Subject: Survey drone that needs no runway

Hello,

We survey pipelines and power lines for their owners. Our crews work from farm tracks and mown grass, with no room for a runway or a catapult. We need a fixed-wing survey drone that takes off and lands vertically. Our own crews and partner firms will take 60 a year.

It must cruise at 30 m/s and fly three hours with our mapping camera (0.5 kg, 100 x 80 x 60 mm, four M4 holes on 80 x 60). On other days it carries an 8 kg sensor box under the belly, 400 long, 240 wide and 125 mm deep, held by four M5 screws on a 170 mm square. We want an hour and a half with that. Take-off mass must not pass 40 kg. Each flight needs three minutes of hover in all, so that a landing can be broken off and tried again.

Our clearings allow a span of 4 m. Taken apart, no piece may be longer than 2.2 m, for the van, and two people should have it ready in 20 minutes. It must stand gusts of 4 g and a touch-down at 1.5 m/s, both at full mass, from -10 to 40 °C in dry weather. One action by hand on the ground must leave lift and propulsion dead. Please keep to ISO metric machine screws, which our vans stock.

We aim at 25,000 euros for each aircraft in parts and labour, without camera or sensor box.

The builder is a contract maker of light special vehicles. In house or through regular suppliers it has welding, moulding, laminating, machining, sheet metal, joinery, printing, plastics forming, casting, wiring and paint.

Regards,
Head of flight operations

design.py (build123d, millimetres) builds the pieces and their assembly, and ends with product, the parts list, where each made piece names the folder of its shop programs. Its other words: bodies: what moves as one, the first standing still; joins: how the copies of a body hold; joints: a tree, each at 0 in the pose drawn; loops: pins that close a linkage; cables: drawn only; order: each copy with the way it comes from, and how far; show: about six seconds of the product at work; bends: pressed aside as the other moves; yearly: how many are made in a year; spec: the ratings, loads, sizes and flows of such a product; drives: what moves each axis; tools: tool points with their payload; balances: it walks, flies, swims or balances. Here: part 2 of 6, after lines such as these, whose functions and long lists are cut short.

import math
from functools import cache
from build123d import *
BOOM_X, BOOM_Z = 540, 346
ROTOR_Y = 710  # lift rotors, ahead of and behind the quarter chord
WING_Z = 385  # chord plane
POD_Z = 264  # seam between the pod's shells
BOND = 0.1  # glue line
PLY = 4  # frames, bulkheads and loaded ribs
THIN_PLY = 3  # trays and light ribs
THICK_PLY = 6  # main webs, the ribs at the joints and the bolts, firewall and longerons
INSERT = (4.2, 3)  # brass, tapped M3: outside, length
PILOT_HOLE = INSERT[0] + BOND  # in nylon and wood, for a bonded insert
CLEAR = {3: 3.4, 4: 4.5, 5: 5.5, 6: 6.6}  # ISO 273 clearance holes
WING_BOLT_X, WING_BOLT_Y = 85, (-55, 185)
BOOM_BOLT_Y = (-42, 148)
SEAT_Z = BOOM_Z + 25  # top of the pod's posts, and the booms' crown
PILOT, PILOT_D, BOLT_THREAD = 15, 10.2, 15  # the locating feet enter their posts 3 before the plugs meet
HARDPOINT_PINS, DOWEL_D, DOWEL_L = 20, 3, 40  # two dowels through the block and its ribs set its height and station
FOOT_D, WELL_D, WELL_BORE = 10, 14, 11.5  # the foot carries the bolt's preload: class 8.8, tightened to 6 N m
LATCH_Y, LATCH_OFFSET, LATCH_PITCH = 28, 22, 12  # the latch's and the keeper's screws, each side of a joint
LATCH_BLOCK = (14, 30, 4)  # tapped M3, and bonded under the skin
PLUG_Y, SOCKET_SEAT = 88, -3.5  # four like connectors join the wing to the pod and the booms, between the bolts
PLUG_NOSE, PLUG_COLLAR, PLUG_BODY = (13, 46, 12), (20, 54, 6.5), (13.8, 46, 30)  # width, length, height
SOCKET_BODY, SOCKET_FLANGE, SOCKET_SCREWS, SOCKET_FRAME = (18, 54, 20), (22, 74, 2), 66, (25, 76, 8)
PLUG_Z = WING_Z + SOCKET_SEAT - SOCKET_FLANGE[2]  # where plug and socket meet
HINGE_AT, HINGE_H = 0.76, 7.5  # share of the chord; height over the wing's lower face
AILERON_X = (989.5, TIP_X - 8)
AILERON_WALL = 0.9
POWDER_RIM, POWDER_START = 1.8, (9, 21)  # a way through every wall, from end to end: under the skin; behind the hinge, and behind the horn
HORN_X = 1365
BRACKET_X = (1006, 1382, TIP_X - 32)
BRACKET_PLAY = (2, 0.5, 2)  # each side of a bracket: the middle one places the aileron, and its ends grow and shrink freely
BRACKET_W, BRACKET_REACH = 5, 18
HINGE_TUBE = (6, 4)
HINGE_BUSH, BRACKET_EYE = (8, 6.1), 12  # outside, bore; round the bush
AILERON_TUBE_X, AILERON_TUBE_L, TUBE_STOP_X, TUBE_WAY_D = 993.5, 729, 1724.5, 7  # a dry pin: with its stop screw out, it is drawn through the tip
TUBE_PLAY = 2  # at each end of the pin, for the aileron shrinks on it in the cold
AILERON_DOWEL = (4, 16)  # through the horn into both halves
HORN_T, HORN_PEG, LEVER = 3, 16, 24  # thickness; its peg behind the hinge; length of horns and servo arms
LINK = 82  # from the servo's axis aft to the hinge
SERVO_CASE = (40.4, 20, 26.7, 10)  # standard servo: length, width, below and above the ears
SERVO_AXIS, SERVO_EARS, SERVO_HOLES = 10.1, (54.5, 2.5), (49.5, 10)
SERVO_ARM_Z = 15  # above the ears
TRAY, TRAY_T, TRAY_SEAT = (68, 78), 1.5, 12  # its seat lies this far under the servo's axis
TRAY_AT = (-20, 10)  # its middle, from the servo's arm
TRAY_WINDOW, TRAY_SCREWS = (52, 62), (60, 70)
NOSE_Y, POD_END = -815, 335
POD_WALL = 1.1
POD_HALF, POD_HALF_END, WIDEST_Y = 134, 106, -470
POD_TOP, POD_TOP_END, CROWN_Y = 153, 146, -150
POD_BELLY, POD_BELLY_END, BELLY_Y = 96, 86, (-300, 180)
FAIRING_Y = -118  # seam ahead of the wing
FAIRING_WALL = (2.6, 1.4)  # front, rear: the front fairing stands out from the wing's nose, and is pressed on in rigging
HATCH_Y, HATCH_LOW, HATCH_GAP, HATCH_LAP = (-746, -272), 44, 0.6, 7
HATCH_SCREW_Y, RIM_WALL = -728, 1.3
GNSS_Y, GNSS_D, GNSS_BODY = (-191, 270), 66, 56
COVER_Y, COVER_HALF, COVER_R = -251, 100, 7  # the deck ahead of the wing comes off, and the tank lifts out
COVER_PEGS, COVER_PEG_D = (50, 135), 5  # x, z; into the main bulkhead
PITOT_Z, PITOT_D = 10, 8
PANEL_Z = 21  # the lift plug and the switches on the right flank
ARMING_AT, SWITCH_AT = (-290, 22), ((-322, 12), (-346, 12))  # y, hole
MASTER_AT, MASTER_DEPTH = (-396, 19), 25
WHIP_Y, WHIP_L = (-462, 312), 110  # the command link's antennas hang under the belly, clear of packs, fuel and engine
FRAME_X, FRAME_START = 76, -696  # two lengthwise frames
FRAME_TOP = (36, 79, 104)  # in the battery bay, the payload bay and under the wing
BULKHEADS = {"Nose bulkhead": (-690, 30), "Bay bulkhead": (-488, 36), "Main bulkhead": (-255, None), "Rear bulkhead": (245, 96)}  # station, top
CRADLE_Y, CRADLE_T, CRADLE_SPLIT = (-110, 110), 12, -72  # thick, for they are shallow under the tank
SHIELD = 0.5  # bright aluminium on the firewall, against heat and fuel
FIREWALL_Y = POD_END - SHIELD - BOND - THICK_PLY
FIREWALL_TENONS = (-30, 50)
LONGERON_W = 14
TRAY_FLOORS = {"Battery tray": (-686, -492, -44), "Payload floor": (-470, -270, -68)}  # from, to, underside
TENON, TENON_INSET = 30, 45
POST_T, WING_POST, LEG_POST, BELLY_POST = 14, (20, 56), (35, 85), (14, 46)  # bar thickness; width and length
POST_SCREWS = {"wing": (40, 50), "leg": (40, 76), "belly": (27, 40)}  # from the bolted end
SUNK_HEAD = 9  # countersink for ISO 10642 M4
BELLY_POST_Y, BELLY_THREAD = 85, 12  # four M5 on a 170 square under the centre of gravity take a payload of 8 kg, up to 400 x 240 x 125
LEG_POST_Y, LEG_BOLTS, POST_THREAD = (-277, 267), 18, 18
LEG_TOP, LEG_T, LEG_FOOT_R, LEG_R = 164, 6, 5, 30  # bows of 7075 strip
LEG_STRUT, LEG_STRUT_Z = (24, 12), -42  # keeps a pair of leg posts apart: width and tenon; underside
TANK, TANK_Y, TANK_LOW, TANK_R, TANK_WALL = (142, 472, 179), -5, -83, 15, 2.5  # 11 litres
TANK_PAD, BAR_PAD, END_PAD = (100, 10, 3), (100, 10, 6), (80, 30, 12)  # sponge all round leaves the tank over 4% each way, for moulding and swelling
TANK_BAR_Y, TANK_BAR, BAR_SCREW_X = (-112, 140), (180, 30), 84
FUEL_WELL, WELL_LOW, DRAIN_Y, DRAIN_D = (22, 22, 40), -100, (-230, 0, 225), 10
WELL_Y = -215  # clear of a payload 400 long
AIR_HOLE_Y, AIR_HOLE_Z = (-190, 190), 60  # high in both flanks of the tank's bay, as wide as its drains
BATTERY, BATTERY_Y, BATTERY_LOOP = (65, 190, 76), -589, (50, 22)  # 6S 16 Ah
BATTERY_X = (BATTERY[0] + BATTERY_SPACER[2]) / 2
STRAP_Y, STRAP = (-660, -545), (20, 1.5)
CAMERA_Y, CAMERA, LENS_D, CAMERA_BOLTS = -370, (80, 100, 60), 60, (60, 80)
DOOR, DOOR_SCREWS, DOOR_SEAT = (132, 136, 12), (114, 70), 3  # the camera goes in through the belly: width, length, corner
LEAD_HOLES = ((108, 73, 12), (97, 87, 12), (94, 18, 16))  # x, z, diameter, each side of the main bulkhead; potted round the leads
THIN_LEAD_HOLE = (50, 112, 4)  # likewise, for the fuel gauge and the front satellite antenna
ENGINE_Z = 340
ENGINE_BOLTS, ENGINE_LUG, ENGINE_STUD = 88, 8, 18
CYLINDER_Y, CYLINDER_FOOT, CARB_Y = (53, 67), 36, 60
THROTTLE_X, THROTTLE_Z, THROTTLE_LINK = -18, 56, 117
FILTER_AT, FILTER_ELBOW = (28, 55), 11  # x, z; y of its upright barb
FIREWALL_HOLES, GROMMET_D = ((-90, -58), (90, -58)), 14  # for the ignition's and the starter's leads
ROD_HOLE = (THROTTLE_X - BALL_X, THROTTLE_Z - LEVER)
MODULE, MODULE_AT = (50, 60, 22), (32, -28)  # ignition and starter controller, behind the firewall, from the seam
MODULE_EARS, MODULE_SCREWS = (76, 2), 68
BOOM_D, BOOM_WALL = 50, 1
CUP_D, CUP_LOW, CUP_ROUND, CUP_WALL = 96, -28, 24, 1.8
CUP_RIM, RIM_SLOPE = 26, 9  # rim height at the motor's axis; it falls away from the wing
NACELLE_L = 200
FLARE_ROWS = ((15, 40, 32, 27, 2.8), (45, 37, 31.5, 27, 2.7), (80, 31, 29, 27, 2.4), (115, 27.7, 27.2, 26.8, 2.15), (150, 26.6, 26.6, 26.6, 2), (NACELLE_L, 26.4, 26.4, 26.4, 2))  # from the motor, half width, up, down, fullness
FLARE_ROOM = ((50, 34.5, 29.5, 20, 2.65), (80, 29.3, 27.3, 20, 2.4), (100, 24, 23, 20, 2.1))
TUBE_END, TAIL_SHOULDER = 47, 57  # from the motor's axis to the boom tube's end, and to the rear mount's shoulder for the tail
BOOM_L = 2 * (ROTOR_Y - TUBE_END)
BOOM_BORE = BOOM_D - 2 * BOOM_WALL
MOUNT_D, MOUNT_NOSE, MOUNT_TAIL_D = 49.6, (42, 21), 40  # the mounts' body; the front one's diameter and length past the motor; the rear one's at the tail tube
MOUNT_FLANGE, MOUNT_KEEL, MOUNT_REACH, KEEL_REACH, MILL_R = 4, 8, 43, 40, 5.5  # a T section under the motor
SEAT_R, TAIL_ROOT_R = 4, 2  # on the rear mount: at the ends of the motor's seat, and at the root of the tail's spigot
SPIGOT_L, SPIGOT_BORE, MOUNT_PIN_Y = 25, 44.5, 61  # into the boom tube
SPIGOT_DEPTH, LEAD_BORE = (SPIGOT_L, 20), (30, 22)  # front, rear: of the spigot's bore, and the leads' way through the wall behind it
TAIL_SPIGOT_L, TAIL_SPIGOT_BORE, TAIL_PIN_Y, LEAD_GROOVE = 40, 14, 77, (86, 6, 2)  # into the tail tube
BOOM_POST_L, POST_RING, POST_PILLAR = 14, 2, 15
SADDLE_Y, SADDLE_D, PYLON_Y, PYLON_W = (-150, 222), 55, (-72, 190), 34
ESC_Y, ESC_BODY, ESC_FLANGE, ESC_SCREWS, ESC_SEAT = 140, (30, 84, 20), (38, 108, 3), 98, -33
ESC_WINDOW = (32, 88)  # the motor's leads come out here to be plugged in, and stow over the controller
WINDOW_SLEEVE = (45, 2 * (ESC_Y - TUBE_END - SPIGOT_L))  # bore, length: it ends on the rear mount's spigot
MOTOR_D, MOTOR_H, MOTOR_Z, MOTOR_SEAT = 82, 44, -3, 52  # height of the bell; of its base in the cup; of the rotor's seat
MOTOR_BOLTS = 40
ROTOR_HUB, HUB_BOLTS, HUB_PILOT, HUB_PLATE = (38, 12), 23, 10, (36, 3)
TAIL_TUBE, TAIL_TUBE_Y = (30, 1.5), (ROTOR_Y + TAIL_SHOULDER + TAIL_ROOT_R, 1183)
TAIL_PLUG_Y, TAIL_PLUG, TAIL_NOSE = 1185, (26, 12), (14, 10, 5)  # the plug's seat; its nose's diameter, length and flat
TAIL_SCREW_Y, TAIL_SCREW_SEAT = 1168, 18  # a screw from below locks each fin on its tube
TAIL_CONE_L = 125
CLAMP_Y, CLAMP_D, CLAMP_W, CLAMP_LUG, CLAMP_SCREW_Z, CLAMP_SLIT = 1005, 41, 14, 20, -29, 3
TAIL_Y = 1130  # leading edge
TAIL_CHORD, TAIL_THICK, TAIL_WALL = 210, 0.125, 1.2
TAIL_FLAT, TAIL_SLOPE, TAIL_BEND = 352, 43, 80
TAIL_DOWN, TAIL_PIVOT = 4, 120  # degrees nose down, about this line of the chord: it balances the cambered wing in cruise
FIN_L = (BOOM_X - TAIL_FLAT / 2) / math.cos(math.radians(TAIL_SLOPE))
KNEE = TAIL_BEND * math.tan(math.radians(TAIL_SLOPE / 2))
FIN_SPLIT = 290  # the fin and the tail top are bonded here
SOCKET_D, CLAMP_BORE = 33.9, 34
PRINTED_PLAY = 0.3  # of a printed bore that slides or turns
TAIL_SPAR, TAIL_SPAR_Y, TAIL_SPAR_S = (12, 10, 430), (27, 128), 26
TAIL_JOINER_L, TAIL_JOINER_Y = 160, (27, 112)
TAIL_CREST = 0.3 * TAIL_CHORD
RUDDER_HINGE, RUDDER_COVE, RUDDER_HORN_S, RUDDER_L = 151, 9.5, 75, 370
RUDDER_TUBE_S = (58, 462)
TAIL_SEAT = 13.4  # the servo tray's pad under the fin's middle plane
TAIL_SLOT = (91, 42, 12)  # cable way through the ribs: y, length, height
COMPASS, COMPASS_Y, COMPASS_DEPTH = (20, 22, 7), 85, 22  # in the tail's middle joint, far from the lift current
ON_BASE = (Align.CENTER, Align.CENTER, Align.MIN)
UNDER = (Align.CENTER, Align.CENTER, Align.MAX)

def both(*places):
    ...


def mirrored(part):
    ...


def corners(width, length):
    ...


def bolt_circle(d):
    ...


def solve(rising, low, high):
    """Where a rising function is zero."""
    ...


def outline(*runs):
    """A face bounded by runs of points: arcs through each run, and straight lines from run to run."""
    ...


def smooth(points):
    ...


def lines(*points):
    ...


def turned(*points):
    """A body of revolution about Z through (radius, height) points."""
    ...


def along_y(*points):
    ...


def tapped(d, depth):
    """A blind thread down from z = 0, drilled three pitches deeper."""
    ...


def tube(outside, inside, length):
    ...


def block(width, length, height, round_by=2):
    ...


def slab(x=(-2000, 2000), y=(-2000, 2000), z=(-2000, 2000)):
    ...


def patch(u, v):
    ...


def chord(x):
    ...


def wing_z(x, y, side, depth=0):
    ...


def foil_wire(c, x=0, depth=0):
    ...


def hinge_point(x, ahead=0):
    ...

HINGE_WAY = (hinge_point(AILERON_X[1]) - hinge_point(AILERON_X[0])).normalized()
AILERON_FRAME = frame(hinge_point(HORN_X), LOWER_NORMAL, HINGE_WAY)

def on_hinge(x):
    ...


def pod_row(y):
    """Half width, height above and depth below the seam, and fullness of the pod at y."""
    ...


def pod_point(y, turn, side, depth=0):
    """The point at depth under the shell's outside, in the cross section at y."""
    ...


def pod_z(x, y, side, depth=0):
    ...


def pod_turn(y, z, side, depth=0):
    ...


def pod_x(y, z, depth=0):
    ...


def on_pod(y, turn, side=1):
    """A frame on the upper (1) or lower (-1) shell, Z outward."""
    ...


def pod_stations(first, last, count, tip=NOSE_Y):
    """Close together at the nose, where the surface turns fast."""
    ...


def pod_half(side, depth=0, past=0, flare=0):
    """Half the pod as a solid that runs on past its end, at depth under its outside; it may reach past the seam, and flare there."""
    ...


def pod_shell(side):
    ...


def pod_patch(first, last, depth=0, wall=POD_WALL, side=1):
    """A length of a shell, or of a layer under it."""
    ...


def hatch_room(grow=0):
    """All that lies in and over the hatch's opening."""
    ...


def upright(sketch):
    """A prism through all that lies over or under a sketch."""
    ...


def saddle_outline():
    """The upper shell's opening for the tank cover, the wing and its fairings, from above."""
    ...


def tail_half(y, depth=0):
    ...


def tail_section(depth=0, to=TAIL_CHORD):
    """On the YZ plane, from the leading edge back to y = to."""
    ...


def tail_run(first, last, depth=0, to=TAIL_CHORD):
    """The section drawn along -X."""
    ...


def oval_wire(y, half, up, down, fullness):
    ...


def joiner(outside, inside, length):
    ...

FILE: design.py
def make_lead_cover():
    """Shuts a hand hole; it is screwed to a frame like a servo's tray."""
    with BuildPart() as piece:
        with BuildSketch():
            RectangleRounded(*TRAY, 4)
            with Locations(*corners(*TRAY_SCREWS)):
                Circle(CLEAR[3] / 2, mode=Mode.SUBTRACT)
        extrude(amount=-TRAY_T)
    return piece.part


def make_latch_block():
    with BuildPart() as piece:
        with BuildSketch():
            RectangleRounded(*LATCH_BLOCK[:2], 2)
            with GridLocations(0, LATCH_PITCH, 1, 2):
                Circle(1.5, mode=Mode.SUBTRACT)
        extrude(amount=LATCH_BLOCK[2])
    return piece.part


FAIRING_EDGE = 1.1  # the fairings end this high over the wing, not in a feather edge


def fairing(first, last, crest, rim, wall):
    """Carries the pod's back over the wing, which it meets between y = crest and y = rim."""
    def proud(x, y):
        return POD_Z + pod_z(x, y, 1) - WING_Z - wing_z(x, y, 1) - FAIRING_EDGE

    way, half = math.copysign(1, rim - crest), solve(lambda x: -proud(x, rim), 0, POD_HALF_END + 10)
    edge = [(x, solve(lambda y: way * proud(abs(x), y), *sorted((crest, rim)))) for x in (half * k / 8 for k in range(-8, 9))]
    with BuildPart() as piece:
        add(pod_patch(first, last, wall=wall))
        wing = Solid.make_loft([foil_wire(chord(x), x, -BOND) for x in (-150, 0, 150)], ruled=True)
        add(wing.moved(Pos(0, 0, WING_Z - POD_Z)), mode=Mode.SUBTRACT)
        add(slab(z=(-10, WING_Z - POD_Z + 1.5)), mode=Mode.SUBTRACT)
        add(upright(outline(edge, [(POD_HALF, rim)], [(POD_HALF, crest)], [(-POD_HALF, crest)], [(-POD_HALF, rim)])), mode=Mode.SUBTRACT)
    return piece.part


def make_front_fairing():
    return fairing(FAIRING_Y + HATCH_GAP, 0, 10, -88, FAIRING_WALL[0])


def make_rear_fairing():
    with BuildPart() as piece:
        add(fairing(100, POD_END, 90, 268, FAIRING_WALL[1]))
        add(pod_patch(FIREWALL_Y - 1, POD_END, POD_WALL, FAIRING_WALL[1]), mode=Mode.SUBTRACT)  # a rebate for the firewall
        with Locations((0, GNSS_Y[1], POD_TOP)):
            Cylinder(GNSS_BODY / 2 + BOND, 40, mode=Mode.SUBTRACT)
    return piece.part


# ================================================================ ailerons and servo fittings
def aileron_body(first, last, depth=0):
    wires = []
    for x in (first, last):
        hinge, end = hinge_point(x), 0.75 * chord(x) - 11 * depth
        nose, crown = HINGE_H - depth, wing_z(x, hinge.Y + 2, 1, depth) - hinge.Z
        low = [(x, hinge.Y - nose * math.sin(a), hinge.Z - nose * math.cos(a)) for a in (k * math.pi / 8 for k in range(4))]
        high = [(x, hinge.Y + 2 - (nose + 2) * math.cos(a), hinge.Z + crown * math.sin(a)) for a in (k * math.pi / 8 for k in range(5))]
        back = [(x, y, wing_z(x, y, 1, depth)) for y in (hinge.Y + 2, (hinge.Y + end) / 2, end)]
        wires.append(Wire([smooth([*low, *high[:-1], back[0]]), smooth(back), *lines(back[-1], (x, end, wing_z(x, end, -1, depth)), low[0])]))
    return Solid.make_loft(wires, ruled=True)


TUBE_STOP = AILERON_FRAME * Pos((TUBE_STOP_X - HORN_X) / HINGE_WAY.X, 0, 0.6 - HINGE_H) * Rot(180, 0, 0)  # the stop screw's seat


@cache
def aileron(outer):
    """One of the two lengths that are dowelled and bonded to the horn. Their cells are open from end to end, and the powder runs out."""
    first, last = (HORN_X - 10, AILERON_X[1]) if outer else (AILERON_X[0], HORN_X + 10)
    bays = ((BRACKET_X[1] + 7, 1500), (1502, 1610), (1612, BRACKET_X[2] - 7)) if outer else ((BRACKET_X[0] + 7, 1128), (1130, 1242), (1244, HORN_X - 12))
    with BuildPart() as powder_way:
        add(aileron_body(first - 1, last + 1, POWDER_RIM))
        with Locations(AILERON_FRAME):
            add([slab(y=(-60, POWDER_START[0])), slab((-14, 14), (0, POWDER_START[1]))], mode=Mode.SUBTRACT)
    with BuildPart() as piece:
        add(aileron_body(first, last))
        add([aileron_body(*bay, AILERON_WALL) for bay in bays], mode=Mode.SUBTRACT)
        add(powder_way.part, mode=Mode.SUBTRACT)
        for x, play in zip(BRACKET_X, BRACKET_PLAY):
            with Locations(on_hinge(x) * Pos(0, -7, 0)):
                Box(BRACKET_W + 2 * play, 28, 60, mode=Mode.SUBTRACT)
        with Locations(on_hinge(AILERON_TUBE_X - TUBE_PLAY)):  # blind at the inner end
            Cylinder((HINGE_TUBE[0] + PRINTED_PLAY) / 2, 800, rotation=(0, 90, 0), align=ON_BASE, mode=Mode.SUBTRACT)
        with Locations(AILERON_FRAME):
            with Locations(((-1 if outer else 1) * (20 - HORN_T / 2 - BOND), 0, 0)):
                Box(40, 200, 60, mode=Mode.SUBTRACT)
            with Locations((0, HORN_PEG, 0)):
                Cylinder(AILERON_DOWEL[0] / 2 + BOND, AILERON_DOWEL[1] + 1, rotation=(0, 90, 0), mode=Mode.SUBTRACT)
        if outer:
            with Locations(TUBE_STOP):
                Cylinder(3, 2, align=ON_BASE, mode=Mode.SUBTRACT)
                Cylinder(PILOT_HOLE / 2, INSERT[1], align=UNDER, mode=Mode.SUBTRACT)
                Cylinder(CLEAR[3] / 2, 12.5, align=UNDER, mode=Mode.SUBTRACT)
    return piece.part


def make_right_inner_aileron():
    return aileron(False)


def make_right_outer_aileron():
    return aileron(True)


def make_left_inner_aileron():
    return mirrored(aileron(False))


def make_left_outer_aileron():
    return mirrored(aileron(True))


def make_aileron_tube():
    return tube(*HINGE_TUBE, AILERON_TUBE_L)


def make_hinge_bracket():
    with BuildPart() as piece:
        with BuildSketch(Plane.YZ):
            Circle(BRACKET_EYE / 2)
            add(patch((-BRACKET_REACH, 0), (-3, 3)))
            Circle(HINGE_BUSH[0] / 2, mode=Mode.SUBTRACT)
        extrude(amount=BRACKET_W / 2, both=True)
        with Locations((0, 1.5 - BRACKET_REACH, 0)):
            Box(24, 3, 10)
        with Locations((0, -BRACKET_REACH, 0)):
            Cylinder(1.9, THIN_PLY, rotation=(90, 0, 0), align=ON_BASE)
    return piece.part


def make_horn():
    with BuildPart() as piece:
        with BuildSketch(Plane.YZ):
            Circle(6.5)
            with Locations((HORN_PEG / 2, 0)):
                SlotCenterToCenter(HORN_PEG, 10)
            with Locations((0, -LEVER / 2)):
                SlotCenterToCenter(LEVER, 9, rotation=90)
            for spot, d in (((0, 0), HINGE_BUSH[1]), ((HORN_PEG, 0), AILERON_DOWEL[0] + 2 * BOND), ((0, -LEVER), 3)):
                with Locations(spot):
                    Circle(d / 2, mode=Mode.SUBTRACT)
        extrude(amount=HORN_T / 2, both=True)
    return piece.part


SERVO_MIDDLE = SERVO_CASE[0] / 2 - SERVO_AXIS
SERVO_SCREWS = [(SERVO_MIDDLE + y, z) for y, z in corners(*SERVO_HOLES)]


@cache
def make_right_servo_tray():
    """Closes the servo's bay; the arm swings in its slot."""
    with BuildPart() as piece:
        with BuildSketch(Plane.XY.offset(-TRAY_SEAT)):
            with Locations(TRAY_AT):
                RectangleRounded(*TRAY, 4)
                with Locations(*corners(*TRAY_SCREWS)):
                    Circle(CLEAR[3] / 2, mode=Mode.SUBTRACT)
            SlotOverall(38, HORN_T + 1.5, rotation=90, mode=Mode.SUBTRACT)
        extrude(amount=-TRAY_T)
        for way in (-1, 1):
            edge = SERVO_MIDDLE + way * (SERVO_CASE[0] / 2 + 0.3)
            add(slab((-SERVO_ARM_Z - 10, -SERVO_ARM_Z), (edge, edge + 8 * way), (-TRAY_SEAT, 9)))
        with BuildSketch(Plane.YZ.offset(-SERVO_ARM_Z)):
            with Locations(*SERVO_SCREWS):
                Circle(PILOT_HOLE / 2)
        extrude(amount=-10, mode=Mode.SUBTRACT)
    return piece.part


def make_left_servo_tray():
    return mirrored(make_right_servo_tray())


def make_servo_frame():
    with BuildPart() as piece:
        with BuildSketch():
            RectangleRounded(*TRAY, 4)
            RectangleRounded(*TRAY_WINDOW, 3, mode=Mode.SUBTRACT)
        extrude(amount=2.5)
        with Locations(*corners(*TRAY_SCREWS)):
            Cylinder(3.6, 9, align=ON_BASE)
            Cylinder(PILOT_HOLE / 2, 9, align=ON_BASE, mode=Mode.SUBTRACT)
    return piece.part


# ================================================================ booms
def boom_openings(upper):
    """The slot for the plug, or the windows for the two controllers."""
    with BuildSketch() as plan:
        if upper:
            with Locations((0, PLUG_Y)):
                SlotOverall(PLUG_BODY[1] + 0.6, PLUG_BODY[0] + 0.6, rotation=90)
        else:
            with GridLocations(0, 2 * (ROTOR_Y - ESC_Y), 1, 2):
                RectangleRounded(*ESC_WINDOW, MILL_R)
    return plan.sketch


def make_boom_tube():
    with BuildPart() as piece:
        Cylinder(BOOM_D / 2, BOOM_L, rotation=(90, 0, 0))
        Cylinder(BOOM_BORE / 2, BOOM_L, rotation=(90, 0, 0), mode=Mode.SUBTRACT)
        extrude(boom_openings(True), amount=BOOM_D, mode=Mode.SUBTRACT)
        extrude(boom_openings(False), amount=-BOOM_D, mode=Mode.SUBTRACT)
        with Locations(*[(0, y, 0) for y in BOOM_BOLT_Y]):
            Cylinder(FOOT_D / 2 + 0.5, BOOM_D, align=ON_BASE, mode=Mode.SUBTRACT)
        with GridLocations(0, 2 * (ROTOR_Y - MOUNT_PIN_Y), 1, 2):
            Cylinder((DOWEL_D + BOND) / 2, 2 * BOOM_D, rotation=(0, 90, 0), mode=Mode.SUBTRACT)
    return piece.part


def sleeve_profile():
    """(radius, y) round the outside of a window sleeve."""
    r, half = BOOM_BORE / 2 - BOND, WINDOW_SLEEVE[1] / 2
    return [(r - 0.5, half), (r, half - 0.5), (r, 0.5 - half), (r - 0.5, -half)]


def make_window_sleeve():
    """A doubler, bonded in the boom's bore: it carries the tail's load past the rear controller's window"""
    bore, half = WINDOW_SLEEVE[0] / 2, WINDOW_SLEEVE[1] / 2
    with BuildPart() as piece:
        add(along_y((bore, half), *sleeve_profile(), (bore, -half)))
        with BuildSketch():
            RectangleRounded(*ESC_WINDOW, MILL_R)
        extrude(amount=-BOOM_D, mode=Mode.SUBTRACT)
    return piece.part


def post_windows():
    """The cable ways each side of a boom post's pillar."""
    with BuildSketch() as plan:
        Circle(BOOM_BORE / 2 - BOND - POST_RING)
        Rectangle(POST_PILLAR, BOOM_D, mode=Mode.SUBTRACT)
        fillet(plan.vertices().filter_by(lambda v: abs(v.Y) > 1), MILL_R)
    return plan.sketch


def make_boom_post():
    """Fills the boom's bore under a wing bolt, so that the tube bears on it both ways: 950 N are 1.4 MPa"""
    r, half = BOOM_BORE / 2 - BOND, BOOM_POST_L / 2
    with BuildPart() as piece:
        add(along_y((0, -half), (r, -half), (r, half - 0.5), (r - 0.5, half), (0, half)))
        extrude(Plane.XZ * post_windows(), amount=half, both=True, mode=Mode.SUBTRACT)
        with Locations((0, 0, BOOM_D / 2 - PILOT)):
            Cylinder(PILOT_D / 2, PILOT, align=ON_BASE, mode=Mode.SUBTRACT)
            add(tapped(6, BOLT_THREAD), mode=Mode.SUBTRACT)
    return piece.part


def make_boom_saddle():
    first, last = SADDLE_Y
    inside = BOOM_D / 2 + BOND
    with BuildPart() as piece:
        with Locations(Rot(-90, 0, 0)):
            add(turned((0, first), (inside + 1, first), (SADDLE_D / 2, first + 50), (SADDLE_D / 2, last - 30), (inside + 1, last), (0, last)))
        with BuildSketch():
            with Locations((0, sum(PYLON_Y) / 2)):
                SlotOverall(PYLON_Y[1] - PYLON_Y[0], PYLON_W, rotation=90)
        extrude(amount=WING_Z - BOOM_Z)
        wing = Face(foil_wire(chord(BOOM_X - SADDLE_D / 2), -SADDLE_D, -2 * BOND))
        add(Solid.extrude(wing, (2 * SADDLE_D, 0, 0)).moved(Pos(0, 0, WING_Z - BOOM_Z)), mode=Mode.SUBTRACT)
        add(slab(z=(-60, 0)), mode=Mode.SUBTRACT)
        Cylinder(inside, 600, rotation=(90, 0, 0), mode=Mode.SUBTRACT)
        with BuildSketch():
            with Locations(*[(0, y) for y in BOOM_BOLT_Y]):
                Circle(FOOT_D / 2 + 1)
            add(boom_openings(True))
            with Locations((0, 10)):  # lightening
                SlotOverall(70, PYLON_W - 8, rotation=90)
            with Locations((0, 171)):
                Circle(PYLON_W / 2 - 4)
        extrude(amount=60, mode=Mode.SUBTRACT)
        with Locations((0, PLUG_Y, PLUG_Z - PLUG_COLLAR[2] - BOOM_Z)):  # seat for the plug's collar
            add(block(PLUG_COLLAR[0] + 1, SOCKET_FLANGE[1], 20), mode=Mode.SUBTRACT)
    return piece.part


@cache
def nacelle(rear):
    """A motor cup at the origin that flares into the boom along +Y. It slides on over the mount and carries no load."""
    def cup(wall):
        with BuildPart() as body:
            with Locations((0, 0, CUP_LOW + wall)):
                Cylinder(CUP_D / 2 - wall, 80, align=ON_BASE)
            fillet(body.edges().sort_by(Axis.Z)[0], CUP_ROUND - wall)
        return body.part

    bore, tail, slope = BOOM_D / 2 + BOND, TAIL_TUBE[0] / 2 + BOND, math.radians(RIM_SLOPE)
    far = [(0, -TAIL_CONE_L), (tail, -TAIL_CONE_L), (tail, -108), (17, -90), (MOUNT_TAIL_D / 2 + 0.5, -58), (MOUNT_TAIL_D / 2 + 0.5, -TUBE_END)] if rear else [(0, -MOUNT_NOSE[1])]
    with BuildPart() as piece:
        add(cup(0))
        split(bisect_by=Plane((0, 0, CUP_RIM), z_dir=(0, -math.sin(slope), math.cos(slope))), keep=Keep.BOTTOM)
        add(Solid.make_loft([oval_wire(*row) for row in FLARE_ROWS]))
        if rear:
            add(along_y((0, -25), (25.5, -25), (22, -60), (18.5, -90), (17, -TAIL_CONE_L), (0, -TAIL_CONE_L)))
        with Locations((0, ESC_Y, ESC_SEAT)):  # pad and window for the controller
            add(block(*ESC_FLANGE[:2], 17, 4))
            add(block(*ESC_WINDOW, 22, MILL_R), mode=Mode.SUBTRACT)
            with GridLocations(0, ESC_SCREWS, 1, 2):
                Cylinder(PILOT_HOLE / 2, 11, align=ON_BASE, mode=Mode.SUBTRACT)
        add(Solid.make_loft([oval_wire(*row) for row in FLARE_ROOM]), mode=Mode.SUBTRACT)
        add(cup(CUP_WALL), mode=Mode.SUBTRACT)
        add(along_y(*far, (bore, -MOUNT_NOSE[1]), (bore, NACELLE_L + 1), (0, NACELLE_L + 1)), mode=Mode.SUBTRACT)
        with Locations(*[(x, y, CUP_LOW) for x, y in bolt_circle(MOTOR_BOLTS)]):  # the motor's screws go in here, and water drains out
            Cylinder(4.2, 12, mode=Mode.SUBTRACT)
    return piece.part


def make_front_nacelle():
    return nacelle(False)


def make_rear_nacelle():
    return nacelle(True)


def mount_profile(rear):
    """(radius, y) round the outside, from the boom's end to the far one."""
    plug, end, r = BOOM_BORE / 2 - BOND, TUBE_END + SPIGOT_L, MOUNT_D / 2
    near = [(plug - 0.5, end), (plug, end - 0.5), (plug, TUBE_END), (r, TUBE_END)]
    if not rear:
        return [*near, (r, KEEL_REACH - 5), (MOUNT_NOSE[0] / 2, 15), (MOUNT_NOSE[0] / 2, -MOUNT_NOSE[1])]
    plug, end = TAIL_TUBE[0] / 2 - TAIL_TUBE[1] - BOND, -TAIL_SHOULDER - TAIL_SPIGOT_L
    return [*near, (r, -MOUNT_NOSE[1]), (MOUNT_TAIL_D / 2, -TUBE_END), (MOUNT_TAIL_D / 2, -TAIL_SHOULDER), (plug, -TAIL_SHOULDER), (plug, end + 0.5), (plug - 0.5, end)]


def keel_pockets(rear):
    """What is milled from under the flange, each side of the keel."""
    with BuildSketch() as plan:
        for way in (-1, 1):
            add(patch((way * MOUNT_KEEL / 2, way * BOOM_D), (-KEEL_REACH if rear else -BOOM_D, KEEL_REACH)))
        fillet(plan.vertices(), MILL_R)
    return plan.sketch


def motor_mount(rear):
    """Bonded and pinned in the boom tube, along +Y. The motor is screwed to its flange, and the rear one carries the tail tube"""
    outside, inner = mount_profile(rear), MOUNT_REACH - 1
    (_, near), (_, far) = outside[0], outside[-1]
    far_bore = [(TAIL_SPIGOT_BORE / 2, far), (TAIL_SPIGOT_BORE / 2, -inner), (0, -inner)] if rear else [(0, far)]
    lead, wall = LEAD_BORE[rear] / 2, near - SPIGOT_DEPTH[rear]
    with BuildPart() as piece:
        add(along_y(*outside, *far_bore, (0, inner), (lead, inner), (lead, wall), (SPIGOT_BORE / 2, wall), (SPIGOT_BORE / 2, near)))
        if rear:
            shoulder = piece.edges().filter_by(GeomType.CIRCLE).filter_by_position(Axis.Y, -TAIL_SHOULDER - BOND, -TAIL_SHOULDER + BOND)
            fillet(shoulder.sort_by(SortBy.RADIUS)[0], TAIL_ROOT_R)
        with BuildSketch(Plane.YZ) as seat:
            add(patch((-MOUNT_REACH, MOUNT_REACH), (MOTOR_Z, BOOM_D)))
            if rear:
                fillet(seat.vertices().group_by(Axis.Y)[0], SEAT_R)
        extrude(amount=BOOM_D, both=True, mode=Mode.SUBTRACT)
        extrude(Pos(0, 0, MOTOR_Z - MOUNT_FLANGE) * keel_pockets(rear), amount=BOOM_D, dir=(0, 0, -1), mode=Mode.SUBTRACT)
        with Locations(*[(x, y, MOTOR_Z) for x, y in bolt_circle(MOTOR_BOLTS)]):
            Hole(CLEAR[4] / 2, MOUNT_FLANGE)
        if rear:
            with BuildSketch(Plane.XY.offset(MOTOR_Z - LEAD_GROOVE[2])):  # the tail's lead passes under the motor
                SlotOverall(*LEAD_GROOVE[:2], rotation=90)
            extrude(amount=LEAD_GROOVE[2] + SEAT_R, mode=Mode.SUBTRACT)
        with Locations(*[(0, y, 0) for y in (MOUNT_PIN_Y, -TAIL_PIN_Y)]):
            Cylinder((DOWEL_D + BOND) / 2, BOOM_D, rotation=(0, 90, 0), mode=Mode.SUBTRACT)
    return piece.part


def make_front_motor_mount():
    return motor_mount(False)


def make_rear_motor_mount():
    return motor_mount(True)


def make_hub_plate():
    with BuildPart() as piece:
        with BuildSketch():
            Circle(HUB_PLATE[0] / 2)
            Circle(4, mode=Mode.SUBTRACT)
            with Locations(*bolt_circle(HUB_BOLTS)):
                Circle(CLEAR[4] / 2, mode=Mode.SUBTRACT)
        extrude(amount=HUB_PLATE[1])
    return piece.part


def make_tail_tube():
    """Along Z from its front end, +Y down."""
    with BuildPart() as piece:
        add(tube(TAIL_TUBE[0], TAIL_TUBE[0] - 2 * TAIL_TUBE[1], TAIL_TUBE_Y[1] - TAIL_TUBE_Y[0]))
        with Locations((0, 0, ROTOR_Y + TAIL_PIN_Y - TAIL_TUBE_Y[0])):
            Cylinder((DOWEL_D + BOND) / 2, 2 * TAIL_TUBE[0], rotation=(0, 90, 0), mode=Mode.SUBTRACT)
        with Locations((0, 0, TAIL_SCREW_Y - TAIL_TUBE_Y[0])):
            Cylinder(CLEAR[4] / 2, TAIL_TUBE[0], rotation=(-90, 0, 0), align=ON_BASE, mode=Mode.SUBTRACT)
    return piece.part


def clamp_outline():
    with BuildSketch() as plan:
        Circle(CLAMP_D / 2)
        add(patch((-CLAMP_LUG / 2, CLAMP_LUG / 2), (CLAMP_SCREW_Z - 7, 0)))
        fillet([v for v in plan.vertices() if -CLAMP_D / 2 < v.Y < -10], 5.5)
        fillet(plan.vertices().group_by(Axis.Y)[0], 2)
    return plan.sketch


def make_tail_clamp():
    """A slit collar; the thumb screw comes from +X, and a set screw opposite the slit keeps it on the fin."""
    with BuildPart() as piece:
        extrude(clamp_outline(), amount=CLAMP_W)
        Cylinder(CLAMP_BORE / 2, CLAMP_W, align=ON_BASE, mode=Mode.SUBTRACT)
        add(slab((-CLAMP_SLIT / 2, CLAMP_SLIT / 2), (-CLAMP_D, 0)), mode=Mode.SUBTRACT)
        with Locations((0, CLAMP_SCREW_Z, CLAMP_W / 2)):
            Cylinder(CLEAR[5] / 2, CLAMP_LUG, rotation=(0, 90, 0), align=ON_BASE, mode=Mode.SUBTRACT)
            Cylinder(2.5, CLAMP_LUG, rotation=(0, -90, 0), align=ON_BASE, mode=Mode.SUBTRACT)
        with Locations((0, 0, CLAMP_W / 2)):
            Cylinder(1.5, CLAMP_D, rotation=(-90, 0, 0), align=ON_BASE, mode=Mode.SUBTRACT)
    return piece.part


# ================================================================ tail
# In the fin's frame X runs down the slope, Y aft from the leading edge, and Z out of the upper face.
TAIL_TILT = Pos(0, TAIL_Y + TAIL_PIVOT, BOOM_Z) * Rot(TAIL_DOWN, 0, 0) * Pos(0, -TAIL_Y - TAIL_PIVOT, -BOOM_Z)
FIN = TAIL_TILT * Pos(BOOM_X, TAIL_Y, BOOM_Z) * Rot(0, TAIL_SLOPE, 0)
SOCKET = FIN.inverse() * Pos(BOOM_X, TAIL_Y, BOOM_Z)  # in line with the boom
RUDDER_FRAME = Pos(-RUDDER_HORN_S, RUDDER_HINGE, 0)
RUDDER_SERVO = RUDDER_FRAME * Pos(0, -LINK, TRAY_SEAT - TAIL_SEAT)
FLAT_FRAME = Pos(-FIN_L, 0, 0) * Rot(0, -TAIL_SLOPE, 0)  # at the corner; -X runs along the flat
RUDDER_BAY = (RUDDER_HORN_S - HORN_T / 2 - 1, RUDDER_HORN_S + HORN_T / 2 + RUDDER_L + 1)
COVE_Y = RUDDER_HINGE - RUDDER_COVE


def along_fin(y, d, first, last):
    return Solid.make_cylinder(d / 2, last - first, Plane((-first, y, 0), z_dir=(-1, 0, 0)))


def tail_slot(first, last):
    with BuildPart() as way:
        with BuildSketch(Plane.YZ.offset(-first)):
            with Locations((TAIL_SLOT[0], 0)):
                SlotOverall(*TAIL_SLOT[1:])
        extrude(amount=first - last)
    return way.part


def fin_cuts():
    """The ruddervator's bay, the bores of its hinge tube and those of the spars."""
    spars = [along_fin(y, TAIL_SPAR[0] + 2 * BOND, TAIL_SPAR_S - 0.5, TAIL_SPAR_S + TAIL_SPAR[2] + 0.5) for y in TAIL_SPAR_Y]
    hinge = along_fin(RUDDER_HINGE, HINGE_TUBE[0] + PRINTED_PLAY, RUDDER_TUBE_S[0] - 0.5, RUDDER_TUBE_S[1] + 0.5)
    return [slab([-s for s in RUDDER_BAY], (COVE_Y, TAIL_CHORD + 1), (-30, 30)), hinge, *spars]

@cache
def make_right_fin():
    """The lower length of the fin, with the slit socket that slides on the tail tube."""
    r, mouth, seat = SOCKET_D / 2, CLAMP_Y - 2 - TAIL_Y, TAIL_PLUG_Y - TAIL_Y
    bore, plug, stop = (TAIL_TUBE[0] + PRINTED_PLAY) / 2, TAIL_PLUG[0] / 2, seat + TAIL_PLUG[1]
    screw_seat = SOCKET * Pos(0, TAIL_SCREW_Y - TAIL_Y, -TAIL_SCREW_SEAT)
    with BuildPart() as piece:
        add(tail_run(0, FIN_SPLIT - BOND / 2))
        with BuildSketch(Plane(SOCKET)):
            add(outline([(0, mouth)], [(r, mouth)], [(r, 135), (13.5, 190), (8, TAIL_CHORD + 6)], [(0, TAIL_CHORD + 6)]))
        revolve(axis=Axis.Y.located(SOCKET))
        add(tail_run(30, RUDDER_TUBE_S[0] - 3, TAIL_WALL, TAIL_CHORD - 14), mode=Mode.SUBTRACT)
        add([tail_run(*bay, TAIL_WALL, COVE_Y - 1.2) for bay in ((RUDDER_TUBE_S[0] - 1, 150), (152, 218), (220, FIN_SPLIT - 4))], mode=Mode.SUBTRACT)
        with Locations(RUDDER_SERVO * Pos(*TRAY_AT, -TRAY_SEAT)):  # pad for the servo tray
            add(block(*TRAY, 5, 4))
            with Locations(*corners(*TRAY_SCREWS)):
                Cylinder(3.6, 9, align=ON_BASE)
                Cylinder(PILOT_HOLE / 2, 9, align=ON_BASE, mode=Mode.SUBTRACT)
            add(block(*TRAY_WINDOW, 9, 3), mode=Mode.SUBTRACT)
        add(fin_cuts(), mode=Mode.SUBTRACT)
        add(slab((-RUDDER_HORN_S - 3, -RUDDER_BAY[0]), (COVE_Y - 5, COVE_Y + 1), (-30, -2)), mode=Mode.SUBTRACT)  # room for the horn
        add(tail_slot(0, FIN_SPLIT), mode=Mode.SUBTRACT)
        with Locations(screw_seat):
            Cylinder(4.5, 4, align=ON_BASE)
            Cylinder(CLEAR[4] / 2, 5, align=ON_BASE, mode=Mode.SUBTRACT)
        with Locations(SOCKET):
            add(along_y((0, mouth), (bore + 0.8, mouth), (bore, mouth + 0.8), (bore, seat), (plug, seat), (plug, stop), (plug - 3, stop), (plug - 3, stop + 2), (plug, stop + 5), (plug, 165), (0, 195)), mode=Mode.SUBTRACT)
            add(slab((-1.4, 1.4), (seat + 1, stop), (plug - 2, plug + 0.5)))  # key for the plug
            add(slab((-1, 1), (mouth, mouth + 40), (-30, 0)), mode=Mode.SUBTRACT)
            with Locations((0, CLAMP_Y + CLAMP_W / 2 - TAIL_Y, 0)):  # for the clamp's set screw
                Cylinder(CLEAR[3] / 2, SOCKET_D, align=ON_BASE, mode=Mode.SUBTRACT)
    return piece.part


def make_left_fin():
    return mirrored(make_right_fin())


@cache
def make_right_tail_top():
    """The upper length of the fin, the knee and half the flat."""
    bend, half = Axis((KNEE - FIN_L, 0, -TAIL_BEND), (0, -1, 0)), TAIL_FLAT / 2
    with BuildPart() as piece:
        add(tail_run(FIN_SPLIT + BOND / 2, FIN_L - KNEE))
        add(Solid.revolve(tail_section().moved(Pos(KNEE - FIN_L, 0, 0)), TAIL_SLOPE, bend))
        with Locations(FLAT_FRAME):
            add(tail_run(KNEE, half))
        add([tail_run(*bay, TAIL_WALL, COVE_Y - 1.2) for bay in ((FIN_SPLIT + 4, 370), (372, RUDDER_BAY[1] + 3))], mode=Mode.SUBTRACT)
        add(Solid.revolve(tail_section(TAIL_WALL, TAIL_CHORD - 14).moved(Pos(KNEE - FIN_L, 0, 0)).rotate(bend, 1), TAIL_SLOPE - 2, bend), mode=Mode.SUBTRACT)
        add(fin_cuts(), mode=Mode.SUBTRACT)
        add(tail_slot(FIN_SPLIT, FIN_L - KNEE + 4), mode=Mode.SUBTRACT)
        with Locations(FLAT_FRAME):
            rib_s = half - TAIL_JOINER_L / 2
            add([tail_run(*bay, TAIL_WALL, TAIL_CHORD - 14) for bay in ((KNEE + 1, rib_s - 2), (rib_s + 6, half - 5))], mode=Mode.SUBTRACT)
            add(tail_slot(KNEE - 4, half - 10), mode=Mode.SUBTRACT)
            add([along_fin(y, TAIL_SPAR[0] + PRINTED_PLAY, rib_s - 0.5, half) for y in TAIL_JOINER_Y], mode=Mode.SUBTRACT)
            for grow, depth, mode in ((1.5, COMPASS_DEPTH + 2, Mode.ADD), (0.15, COMPASS_DEPTH, Mode.SUBTRACT)):  # pocket for the compass
                with Locations((-half, COMPASS_Y, 0)):
                    Box(depth, COMPASS[1] + 2 * grow, COMPASS[2] + 2 * grow, align=(Align.MIN, Align.CENTER, Align.CENTER), mode=mode)
            add(along_fin(COMPASS_Y, 5, half - COMPASS_DEPTH - 3, half - COMPASS_DEPTH), mode=Mode.SUBTRACT)
            crest = tail_half(TAIL_CREST)
            with Locations((LATCH_OFFSET - half, TAIL_CREST, crest - 0.5)):  # boss for the latch's screws
                Box(LATCH_PITCH + 8, 8, 9, align=UNDER)
                with GridLocations(LATCH_PITCH, 0, 2, 1):
                    Cylinder(PILOT_HOLE / 2, 20, mode=Mode.SUBTRACT)
    return piece.part


def make_left_tail_top():
    return mirrored(make_right_tail_top())


def make_ruddervator():
    """Along Z from the horn, its hinge on the axis. Its cells are open from end to end, and the powder runs out"""
    def section(depth):
        nose, end = tail_half(RUDDER_HINGE) - depth, TAIL_CHORD - 12 * depth
        side = [(tail_half(y, depth), y - RUDDER_HINGE) for y in ((RUDDER_HINGE + end) / 2, end)]
        return outline([(-nose, 0), (0, -nose), (nose, 0), *side], [*[(-x, y) for x, y in side[::-1]], (-nose, 0)])

    bay = (RUDDER_L - 10) / 3
    with BuildPart() as piece:
        extrude(section(0), amount=RUDDER_L)
        for k in range(3):
            extrude(section(AILERON_WALL).moved(Pos(0, 0, 6 + k * bay)), amount=bay - 2, mode=Mode.SUBTRACT)
        for start, first, last in ((POWDER_START[0], 7, RUDDER_L), (POWDER_START[1], 0, 7)):
            with BuildSketch(Plane.XY.offset(first)):
                add(section(POWDER_RIM))
                add(patch((-20, 20), (-20, start)), mode=Mode.SUBTRACT)
            extrude(amount=last - first, mode=Mode.SUBTRACT)
        Cylinder(HINGE_TUBE[0] / 2 + BOND, RUDDER_L, align=ON_BASE, mode=Mode.SUBTRACT)
        with Locations((0, HORN_PEG, 0)):
            Cylinder(AILERON_DOWEL[0] / 2, HORN_T - 0.5, align=UNDER)
    return piece.part


def make_ruddervator_tube():
    return tube(*HINGE_TUBE, RUDDER_TUBE_S[1] - RUDDER_TUBE_S[0])


def make_tail_spar():
    return tube(*TAIL_SPAR)


def make_tail_joiner():
    return joiner(*TAIL_SPAR[:2], TAIL_JOINER_L)


# ================================================================ pod: shells
HATCH_SCREW = on_pod(HATCH_SCREW_Y, math.pi / 2)
PANEL_HOLES = [(on_pod(y, pod_turn(y, PANEL_Z, 1)), d) for y, d in (ARMING_AT, *SWITCH_AT, MASTER_AT)]
WHIP_HOLES = [on_pod(y, math.pi / 2, -1) for y in WHIP_Y]
AIR_HOLES = both(*[on_pod(y, pod_turn(y, AIR_HOLE_Z, 1)) for y in AIR_HOLE_Y])
PITOT = Pos(0, solve(lambda y: pod_point(y, math.pi / 2, 1)[2] - PITOT_Z, NOSE_Y + 0.1, CROWN_Y), PITOT_Z) * Rot(90, 0, 0)
POST_X = FRAME_X + (PLY + POST_T) / 2
WELL_X = FRAME_X + (PLY + FUEL_WELL[0]) / 2 + BOND
FITTING_D, FITTING_NUT = 12, (15, 2.5)  # filler, vent, filter and antennas


def lower_shell_cuts():
    """What passes through the belly, by name"""
    def round_post(width, stations):
        return [Pos(way * POST_X, y) * RectangleRounded(POST_T + 2.4, width + 2.4, 3.5).face() for way in (-1, 1) for y in stations]

    return {"belly door": [Pos(0, CAMERA_Y) * RectangleRounded(*DOOR).face()],
            "leg post": round_post(LEG_POST[0], LEG_POST_Y),
            "belly post": round_post(BELLY_POST[0], (-BELLY_POST_Y, BELLY_POST_Y)),
            "fuel well": [Pos(way * WELL_X, WELL_Y) * RectangleRounded(FUEL_WELL[0] + 0.6, FUEL_WELL[1] + 0.6, 3.5).face() for way in (-1, 1)],
            "tank bay's drain": [Pos(0, y) * Circle(DRAIN_D / 2).face() for y in DRAIN_Y]}


def make_pod_upper_shell():
    with BuildPart() as piece:
        add(pod_shell(1))
        add(hatch_room(), mode=Mode.SUBTRACT)
        extrude(saddle_outline(), amount=2 * POD_TOP, mode=Mode.SUBTRACT)
        for place, d in (*PANEL_HOLES, (PITOT, PITOT_D), *[(hole, DRAIN_D) for hole in AIR_HOLES]):
            with Locations(place):
                Cylinder(d / 2, 16, mode=Mode.SUBTRACT)
    return piece.part


def make_pod_lower_shell():
    cuts = sum(lower_shell_cuts().values(), [])
    with BuildPart() as piece:
        add(pod_shell(-1))
        extrude(cuts, amount=-2 * POD_BELLY, mode=Mode.SUBTRACT)
        with Locations(*WHIP_HOLES):
            Cylinder(FITTING_D / 2 + BOND, 16, mode=Mode.SUBTRACT)
    return piece.part


def make_tank_cover():
    """The deck that carries the front antenna. Its pegs slide into the main bulkhead, and its feet are screwed down under the fairing."""
    first, foot, (peg_x, peg_z) = COVER_Y + HATCH_GAP, BAR_Z + THIN_PLY, COVER_PEGS
    with BuildPart() as piece:
        add(pod_patch(COVER_Y - 10, FAIRING_Y + 10))
        with BuildSketch() as plan:
            add(patch((HATCH_GAP - COVER_HALF, COVER_HALF - HATCH_GAP), (first, FAIRING_Y)))
            fillet(plan.vertices().group_by(Axis.Y)[0], COVER_R - HATCH_GAP)
            with Locations((0, GNSS_Y[0])):
                Circle(GNSS_BODY / 2 + BOND, mode=Mode.SUBTRACT)
        extrude(amount=2 * POD_TOP, mode=Mode.INTERSECT)
        with BuildPart():  # legs and lugs
            for way in (-1, 1):
                add(slab((way * (BAR_SCREW_X - 5), way * (BAR_SCREW_X + 5)), (FAIRING_Y - 9, FAIRING_Y - 2), (foot, POD_TOP)))
                add(slab((way * (peg_x - 4), way * (peg_x + 4)), (first + 1, first + 8), (peg_z - 4, POD_TOP)))
            add(pod_half(1, POD_WALL / 2), mode=Mode.INTERSECT)
        for way in (-1, 1):
            add(slab((way * (BAR_SCREW_X - 5), way * (BAR_SCREW_X + 5)), (FAIRING_Y - 9, TANK_BAR_Y[0] + 5), (foot, foot + THIN_PLY)))
            with Locations((way * BAR_SCREW_X, TANK_BAR_Y[0], foot + THIN_PLY)):
                Hole(CLEAR[3] / 2, THIN_PLY)
            with Locations((way * peg_x, first + 1, peg_z)):
                add(along_y((0, 0), (COVER_PEG_D / 2, 0), (COVER_PEG_D / 2, -6.5), (COVER_PEG_D / 2 - 1, -7.5), (0, -7.5)))
    return piece.part


def make_fuel_well():
    """Holds the filler or the vent clear of the shell, so that petrol drips from its foot. A nut is bonded in it"""
    with BuildPart() as piece:
        add(block(*FUEL_WELL, 3.5))
        with BuildSketch(Plane.XY.offset(THIN_PLY)):
            RegularPolygon(FITTING_NUT[0] / 2 + BOND, 6, major_radius=False)
        extrude(amount=FUEL_WELL[2], mode=Mode.SUBTRACT)
        Cylinder(FITTING_D / 2 + 0.2, THIN_PLY, align=ON_BASE, mode=Mode.SUBTRACT)
    return piece.part


def make_hatch():
    with BuildPart() as piece:
        add(pod_patch(HATCH_Y[0] - 10, HATCH_Y[1] + 10))
        add(hatch_room(-HATCH_GAP), mode=Mode.INTERSECT)
        with Locations(HATCH_SCREW):
            Cylinder(CLEAR[4] / 2, 16, mode=Mode.SUBTRACT)
    return piece.part


def make_belly_door():
    """Screwed to the payload floor; the camera looks through it"""
    floor = TRAY_FLOORS["Payload floor"][2]
    posts = [(x, CAMERA_Y + y) for x, y in corners(*DOOR_SCREWS)]
    with BuildPart() as piece:
        add(pod_patch(CAMERA_Y - DOOR[1] / 2 - 10, CAMERA_Y + DOOR[1] / 2 + 10, side=-1))
        with BuildSketch():
            with Locations((0, CAMERA_Y)):
                RectangleRounded(DOOR[0] - 2 * HATCH_GAP, DOOR[1] - 2 * HATCH_GAP, DOOR[2] - HATCH_GAP)
                Circle(LENS_D / 2 + 6, mode=Mode.SUBTRACT)
        extrude(amount=-2 * POD_BELLY, mode=Mode.INTERSECT)
        with BuildPart():
            with Locations(*[(x, y, floor) for x, y in posts]):
                Cylinder(6.5, 40, align=UNDER)
            add(pod_half(-1, POD_WALL / 2), mode=Mode.INTERSECT)
        with Locations(*[Pos(x, y, -POD_BELLY) * Rot(180, 0, 0) for x, y in posts]):
            CounterBoreHole(CLEAR[4] / 2, 4.5, POD_BELLY + floor - DOOR_SEAT)
    return piece.part


RIM_Y = (HATCH_Y[0] - HATCH_LAP, HATCH_Y[1] + HATCH_LAP)
RIM_OPENING = (HATCH_SCREW_Y + 13, HATCH_Y[1] - HATCH_LAP)


def make_hatch_rim():
    """Bonded under the opening's edge; the hatch lies on it"""
    with BuildPart() as piece:
        add(pod_patch(*RIM_Y, POD_WALL + BOND, RIM_WALL))
        add([slab(y=RIM_OPENING, z=(HATCH_LOW + HATCH_LAP, 2 * POD_TOP)), slab(z=(-10, HATCH_LOW - HATCH_LAP))], mode=Mode.SUBTRACT)
        with Locations(HATCH_SCREW):
            Cylinder(CLEAR[4] / 2, 16, mode=Mode.SUBTRACT)
    return piece.part


def make_hatch_tongue():
    """Bonded under the hatch; hooks under the rim"""
    edge, half = HATCH_Y[1] - HATCH_LAP, (-15, 15)
    with BuildPart() as piece:
        add(pod_patch(edge - 24, edge - 1.5, POD_WALL + BOND, 4))
        add(pod_patch(edge - 12, edge + 5, POD_WALL + RIM_WALL + 0.5, 2.5))
        add(slab(half, z=(0, 2 * POD_TOP)), mode=Mode.INTERSECT)
    return piece.part


# ================================================================ pod: frame
LINING = POD_WALL + BOND
FRAME_FACE = FRAME_X - PLY / 2
SLOT = (FRAME_FACE - BOND, FRAME_FACE + PLY + BOND)
TANK_TOP = TANK_LOW + TANK[2]
BAR_Z = TANK_TOP + BAR_PAD[2]
THROTTLE_SERVO = Pos(THROTTLE_X, POD_END + CARB_Y - THROTTLE_LINK, ENGINE_Z + THROTTLE_Z - 2 * LEVER) * Rot(0, 180, 0)
THROTTLE_SHELF_Z = ENGINE_Z - POD_Z + THROTTLE_Z - 2 * LEVER + TRAY_SEAT - THIN_PLY
FLOORS = {**TRAY_FLOORS, "Throttle shelf": (BULKHEADS["Rear bulkhead"][0] + PLY / 2 + BOND, FIREWALL_Y - BOND, THROTTLE_SHELF_Z)}
WING_POSTS = [Pos(POST_X, y, SEAT_Z - POD_Z) for y in WING_BOLT_Y]
LEG_POSTS = [Pos(POST_X, y, LEG_TOP - POD_Z) * Rot(180, 0, 0) for y in LEG_POST_Y]
BELLY_POSTS = [Pos(POST_X, y, LEG_TOP - POD_Z) * Rot(180, 0, 0) for y in (-BELLY_POST_Y, BELLY_POST_Y)]
POST_HOLES = [(post * Pos(0, 0, -down)).position for posts, kind in ((WING_POSTS, "wing"), (LEG_POSTS, "leg"), (BELLY_POSTS, "belly")) for post in posts for down in POST_SCREWS[kind]]


def tenons(name):
    first, last, _ = FLOORS[name]
    return (first + TENON_INSET, last - TENON_INSET) if name in TRAY_FLOORS else ((first + last) / 2,)


@cache
def frame_blank():
    outside, main = FRAME_X + PLY / 2, BULKHEADS["Main bulkhead"][0]
    low = [(y, pod_z(outside, y, -1, LINING)) for y in pod_stations(FRAME_START, FIREWALL_Y - BOND, 40)]
    steps = (FRAME_START, BULKHEADS["Bay bulkhead"][0] + PLY / 2 + 2, main - PLY / 2 - 2, FIREWALL_Y - BOND)
    top = [[(y, z)] for z, first, last in zip(FRAME_TOP, steps, steps[1:]) for y in (first, last)]
    windows = ((-580, 0, 140, 42), (-425, 5, 80, 76), (-335, 5, 70, 76), (-180, 8, 100, 116), (-45, -4, 90, 92), (55, 6, 80, 112), (175, -2, 96, 88), (288, 25, 44, 80))  # y, z, length, height
    with BuildPart() as piece:
        with BuildSketch(Plane.YZ):
            add(outline(low, *top[::-1]))
            add(patch((main - PLY / 2 - 2, main + PLY / 2 + 1), (0, pod_z(outside, main - PLY / 2 - 2, 1, LINING))))  # fills the bulkhead's slot
            add(patch((PLUG_Y - PLUG_COLLAR[1] / 2, PLUG_Y + PLUG_COLLAR[1] / 2), (0, PLUG_Z - PLUG_COLLAR[2] - POD_Z)))  # seat for the plug's collar
            add([patch((FIREWALL_Y - 1, FIREWALL_Y + THICK_PLY), (z - TENON / 2, z + TENON / 2)) for z in FIREWALL_TENONS])
            for y, thick, z in (*[(y, PLY, 0) for y, _ in BULKHEADS.values()], *[(y, CRADLE_T, CRADLE_SPLIT) for y in CRADLE_Y]):
                add(patch((y - thick / 2 - BOND, y + thick / 2 + BOND), (-120, z)), mode=Mode.SUBTRACT)
            for name, (_, _, z) in FLOORS.items():
                add([patch((y - TENON / 2 - BOND, y + TENON / 2 + BOND), (z - BOND, z + THIN_PLY + BOND)) for y in tenons(name)], mode=Mode.SUBTRACT)
            add([patch((y - TANK_BAR[1] / 2 - BOND, y + TANK_BAR[1] / 2 + BOND), (BAR_Z, 120)) for y in TANK_BAR_Y], mode=Mode.SUBTRACT)
            with Locations(*[(y, LEG_STRUT_Z + THICK_PLY / 2) for y in LEG_POST_Y]):
                Rectangle(LEG_STRUT[1] + 2 * BOND, THICK_PLY + 2 * BOND, mode=Mode.SUBTRACT)
            with Locations(*[(p.Y, p.Z) for p in POST_HOLES]):
                Circle(CLEAR[4] / 2, mode=Mode.SUBTRACT)
            for y, z, length, height in windows:
                with Locations((y, z)):
                    RectangleRounded(length, height, 15, mode=Mode.SUBTRACT)
        extrude(amount=PLY / 2, both=True)
    return piece.part


def make_pod_frame():
    """The right one. The posts' screws are sunk in its inner face, clear of the tank."""
    with BuildPart() as piece:
        add(frame_blank())
        with Locations(*[Pos(-PLY / 2, p.Y, p.Z) * Rot(0, -90, 0) for p in POST_HOLES]):
            CounterSinkHole(CLEAR[4] / 2, SUNK_HEAD / 2, PLY, 90)
    return piece.part


def make_left_pod_frame():
    return mirrored(make_pod_frame())


def pod_outline(y, thick, top=None):
    """The inside of the pod round a plate at y, level at top if that is given."""
    faces = (y - thick / 2, y + thick / 2)
    face = min(faces, key=lambda end: pod_row(end)[0] + pod_row(end)[2])

    def run(side, last):
        return [min((pod_point(end, last * k / 18, side, LINING)[::2] for end in faces), key=lambda p: math.hypot(*p)) for k in range(19)]

    low = run(-1, math.pi / 2)[::-1]
    high = run(1, math.pi / 2 if top is None else pod_turn(face, top, 1, LINING)) if top is None or top > 0 else None
    if high is None:
        first = pod_turn(face, top, -1, LINING)
        right = [[pod_point(face, math.pi / 2 - (math.pi / 2 - first) * k / 18, -1, LINING)[::2] for k in range(19)]]
    else:
        right = [low[:-1] + [(low[-1][0], 0)], [(low[-1][0], 0)] + high[1:]]
    right[0][0] = (0, right[0][0][1])
    if top is None:
        right[-1][-1] = (0, right[-1][-1][1])
    return outline(*right, *[[(-x, z) for x, z in points[::-1]] for points in right[::-1]])


def longeron_edge(y):
    return min(pod_x(y, side * THICK_PLY / 2, LINING + BOND / 2) for side in (-1, 1))


def bulkhead(name, windows=(), holes=()):
    y, top = BULKHEADS[name]
    with BuildPart() as piece:
        with BuildSketch(Plane.XZ):
            add(pod_outline(y, PLY, top))
            notch = min(longeron_edge(y + way * PLY / 2) for way in (-1, 1)) - LONGERON_W - BOND
            for way in (-1, 1):
                add(patch([way * x for x in SLOT], (-BOND, 200 if top else FRAME_TOP[2] + 100)), mode=Mode.SUBTRACT)
                if y > LONGERON_Y[0]:
                    add(patch((way * notch, way * 200), (-THICK_PLY / 2 - BOND, THICK_PLY / 2 + BOND)), mode=Mode.SUBTRACT)
            for x, z, width, height in windows:
                with Locations((x, z)):
                    RectangleRounded(width, height, min(width, height, 36) / 2.4, mode=Mode.SUBTRACT)
            for x, z, d in holes:
                with Locations((x, z)):
                    Circle(d / 2, mode=Mode.SUBTRACT)
        extrude(amount=PLY / 2, both=True)
    return piece.part


LONGERON_Y = (-660, FIREWALL_Y - BOND)


def make_nose_bulkhead():
    return bulkhead("Nose bulkhead", holes=((0, PITOT_Z, 20),))


def make_bay_bulkhead():
    return bulkhead("Bay bulkhead", [(0, -18, 110, 64), (-99, -24, 22, 24), (99, -24, 22, 24)])


def make_main_bulkhead():
    """A closed wall between the electrics and the tank's bay."""
    holes = [(way * x, z, d) for way in (-1, 1) for x, z, d in (*LEAD_HOLES, THIN_LEAD_HOLE, (*COVER_PEGS, COVER_PEG_D + PRINTED_PLAY))]
    return bulkhead("Main bulkhead", holes=holes)


def make_rear_bulkhead():
    return bulkhead("Rear bulkhead", [(0, -42, 108, 44), (0, 48, 108, 60), (-92, 26, 14, 30), (92, 26, 14, 30)])


def cradle(y):
    with BuildPart() as piece:
        with BuildSketch(Plane.XZ):
            add(pod_outline(y, CRADLE_T, -20))
            add(patch((-SLOT[1], SLOT[1]), (CRADLE_SPLIT - BOND, 0)), mode=Mode.SUBTRACT)
            with Locations((0, TANK_LOW + TANK[2] / 2)):
                RectangleRounded(TANK[0] + 2 * TANK_PAD[2], TANK[2] + 2 * TANK_PAD[2], TANK_R, mode=Mode.SUBTRACT)
        extrude(amount=CRADLE_T / 2, both=True)
    return piece.part


def make_front_cradle():
    return cradle(CRADLE_Y[0])


def make_rear_cradle():
    return cradle(CRADLE_Y[1])


MODULE_HOLES = [(x, MODULE_AT[1] + z) for x, z in corners(2 * MODULE_AT[0], MODULE_SCREWS)]


def firewall_outline(y, thick, screw_hole):
    with BuildSketch() as plan:
        add(pod_outline(y, thick))
        with Locations(*MODULE_HOLES):
            Circle(screw_hole / 2, mode=Mode.SUBTRACT)
        with Locations((0, ENGINE_Z - POD_Z)):
            with Locations(*corners(ENGINE_BOLTS, ENGINE_BOLTS)):
                Circle(CLEAR[6] / 2, mode=Mode.SUBTRACT)
            with Locations(*FIREWALL_HOLES, ROD_HOLE):
                Circle(GROMMET_D / 2, mode=Mode.SUBTRACT)
            with Locations(FILTER_AT):
                Circle(FITTING_D / 2 + BOND, mode=Mode.SUBTRACT)
    return plan.sketch


def make_firewall():
    with BuildPart() as piece:
        with BuildSketch(Plane.XZ):
            add(firewall_outline(FIREWALL_Y + THICK_PLY / 2, THICK_PLY, PILOT_HOLE))
            with Locations(*[(way * FRAME_X, z) for way in (-1, 1) for z in FIREWALL_TENONS]):
                Rectangle(PLY + 3 * BOND, TENON + 2 * BOND, mode=Mode.SUBTRACT)
        extrude(amount=THICK_PLY / 2, both=True)
    return piece.part


def make_heat_shield():
    with BuildPart() as piece:
        with BuildSketch(Plane.XZ):
            add(firewall_outline(POD_END - SHIELD / 2, SHIELD, CLEAR[3]))
        extrude(amount=SHIELD)
    return piece.part


def make_longeron():
    """Laps the seam between the shells. Z is outward."""
    edge = [(y, longeron_edge(y)) for y in pod_stations(*LONGERON_Y, 36)]
    with BuildPart() as piece:
        with BuildSketch(Plane.YZ):
            add(outline(edge, [(y, x - LONGERON_W) for y, x in edge[::-1]]))
        extrude(amount=THICK_PLY / 2, both=True)
    return piece.part


def floor_outline(name):
    first, last, _ = FLOORS[name]
    with BuildSketch() as plan:
        Rectangle(2 * (FRAME_FACE - BOND), last - first)
        with Locations(*[(0, y - (first + last) / 2) for y in tenons(name)]):
            Rectangle(2 * FRAME_X + PLY, TENON)
    return plan.sketch


def floor_place(name):
    first, last, z = FLOORS[name]
    return Pos(0, (first + last) / 2, POD_Z + z)


def make_battery_tray():
    with BuildPart() as piece:
        with BuildSketch():
            add(floor_outline("Battery tray"))
            with Locations(*[(way * (BATTERY_X + BATTERY[0] / 2 + STRAP[1]), y - BATTERY_Y) for way in (-1, 1) for y in STRAP_Y]):
                Rectangle(2 * STRAP[1], STRAP[0] + 2 * BOND, mode=Mode.SUBTRACT)  # the strap pulls against the slot's inner edge
            with GridLocations(2 * BATTERY_X, 0, 2, 1):
                with GridLocations(0, 130, 1, 2):
                    Circle(14, mode=Mode.SUBTRACT)
        extrude(amount=THIN_PLY)
    return piece.part
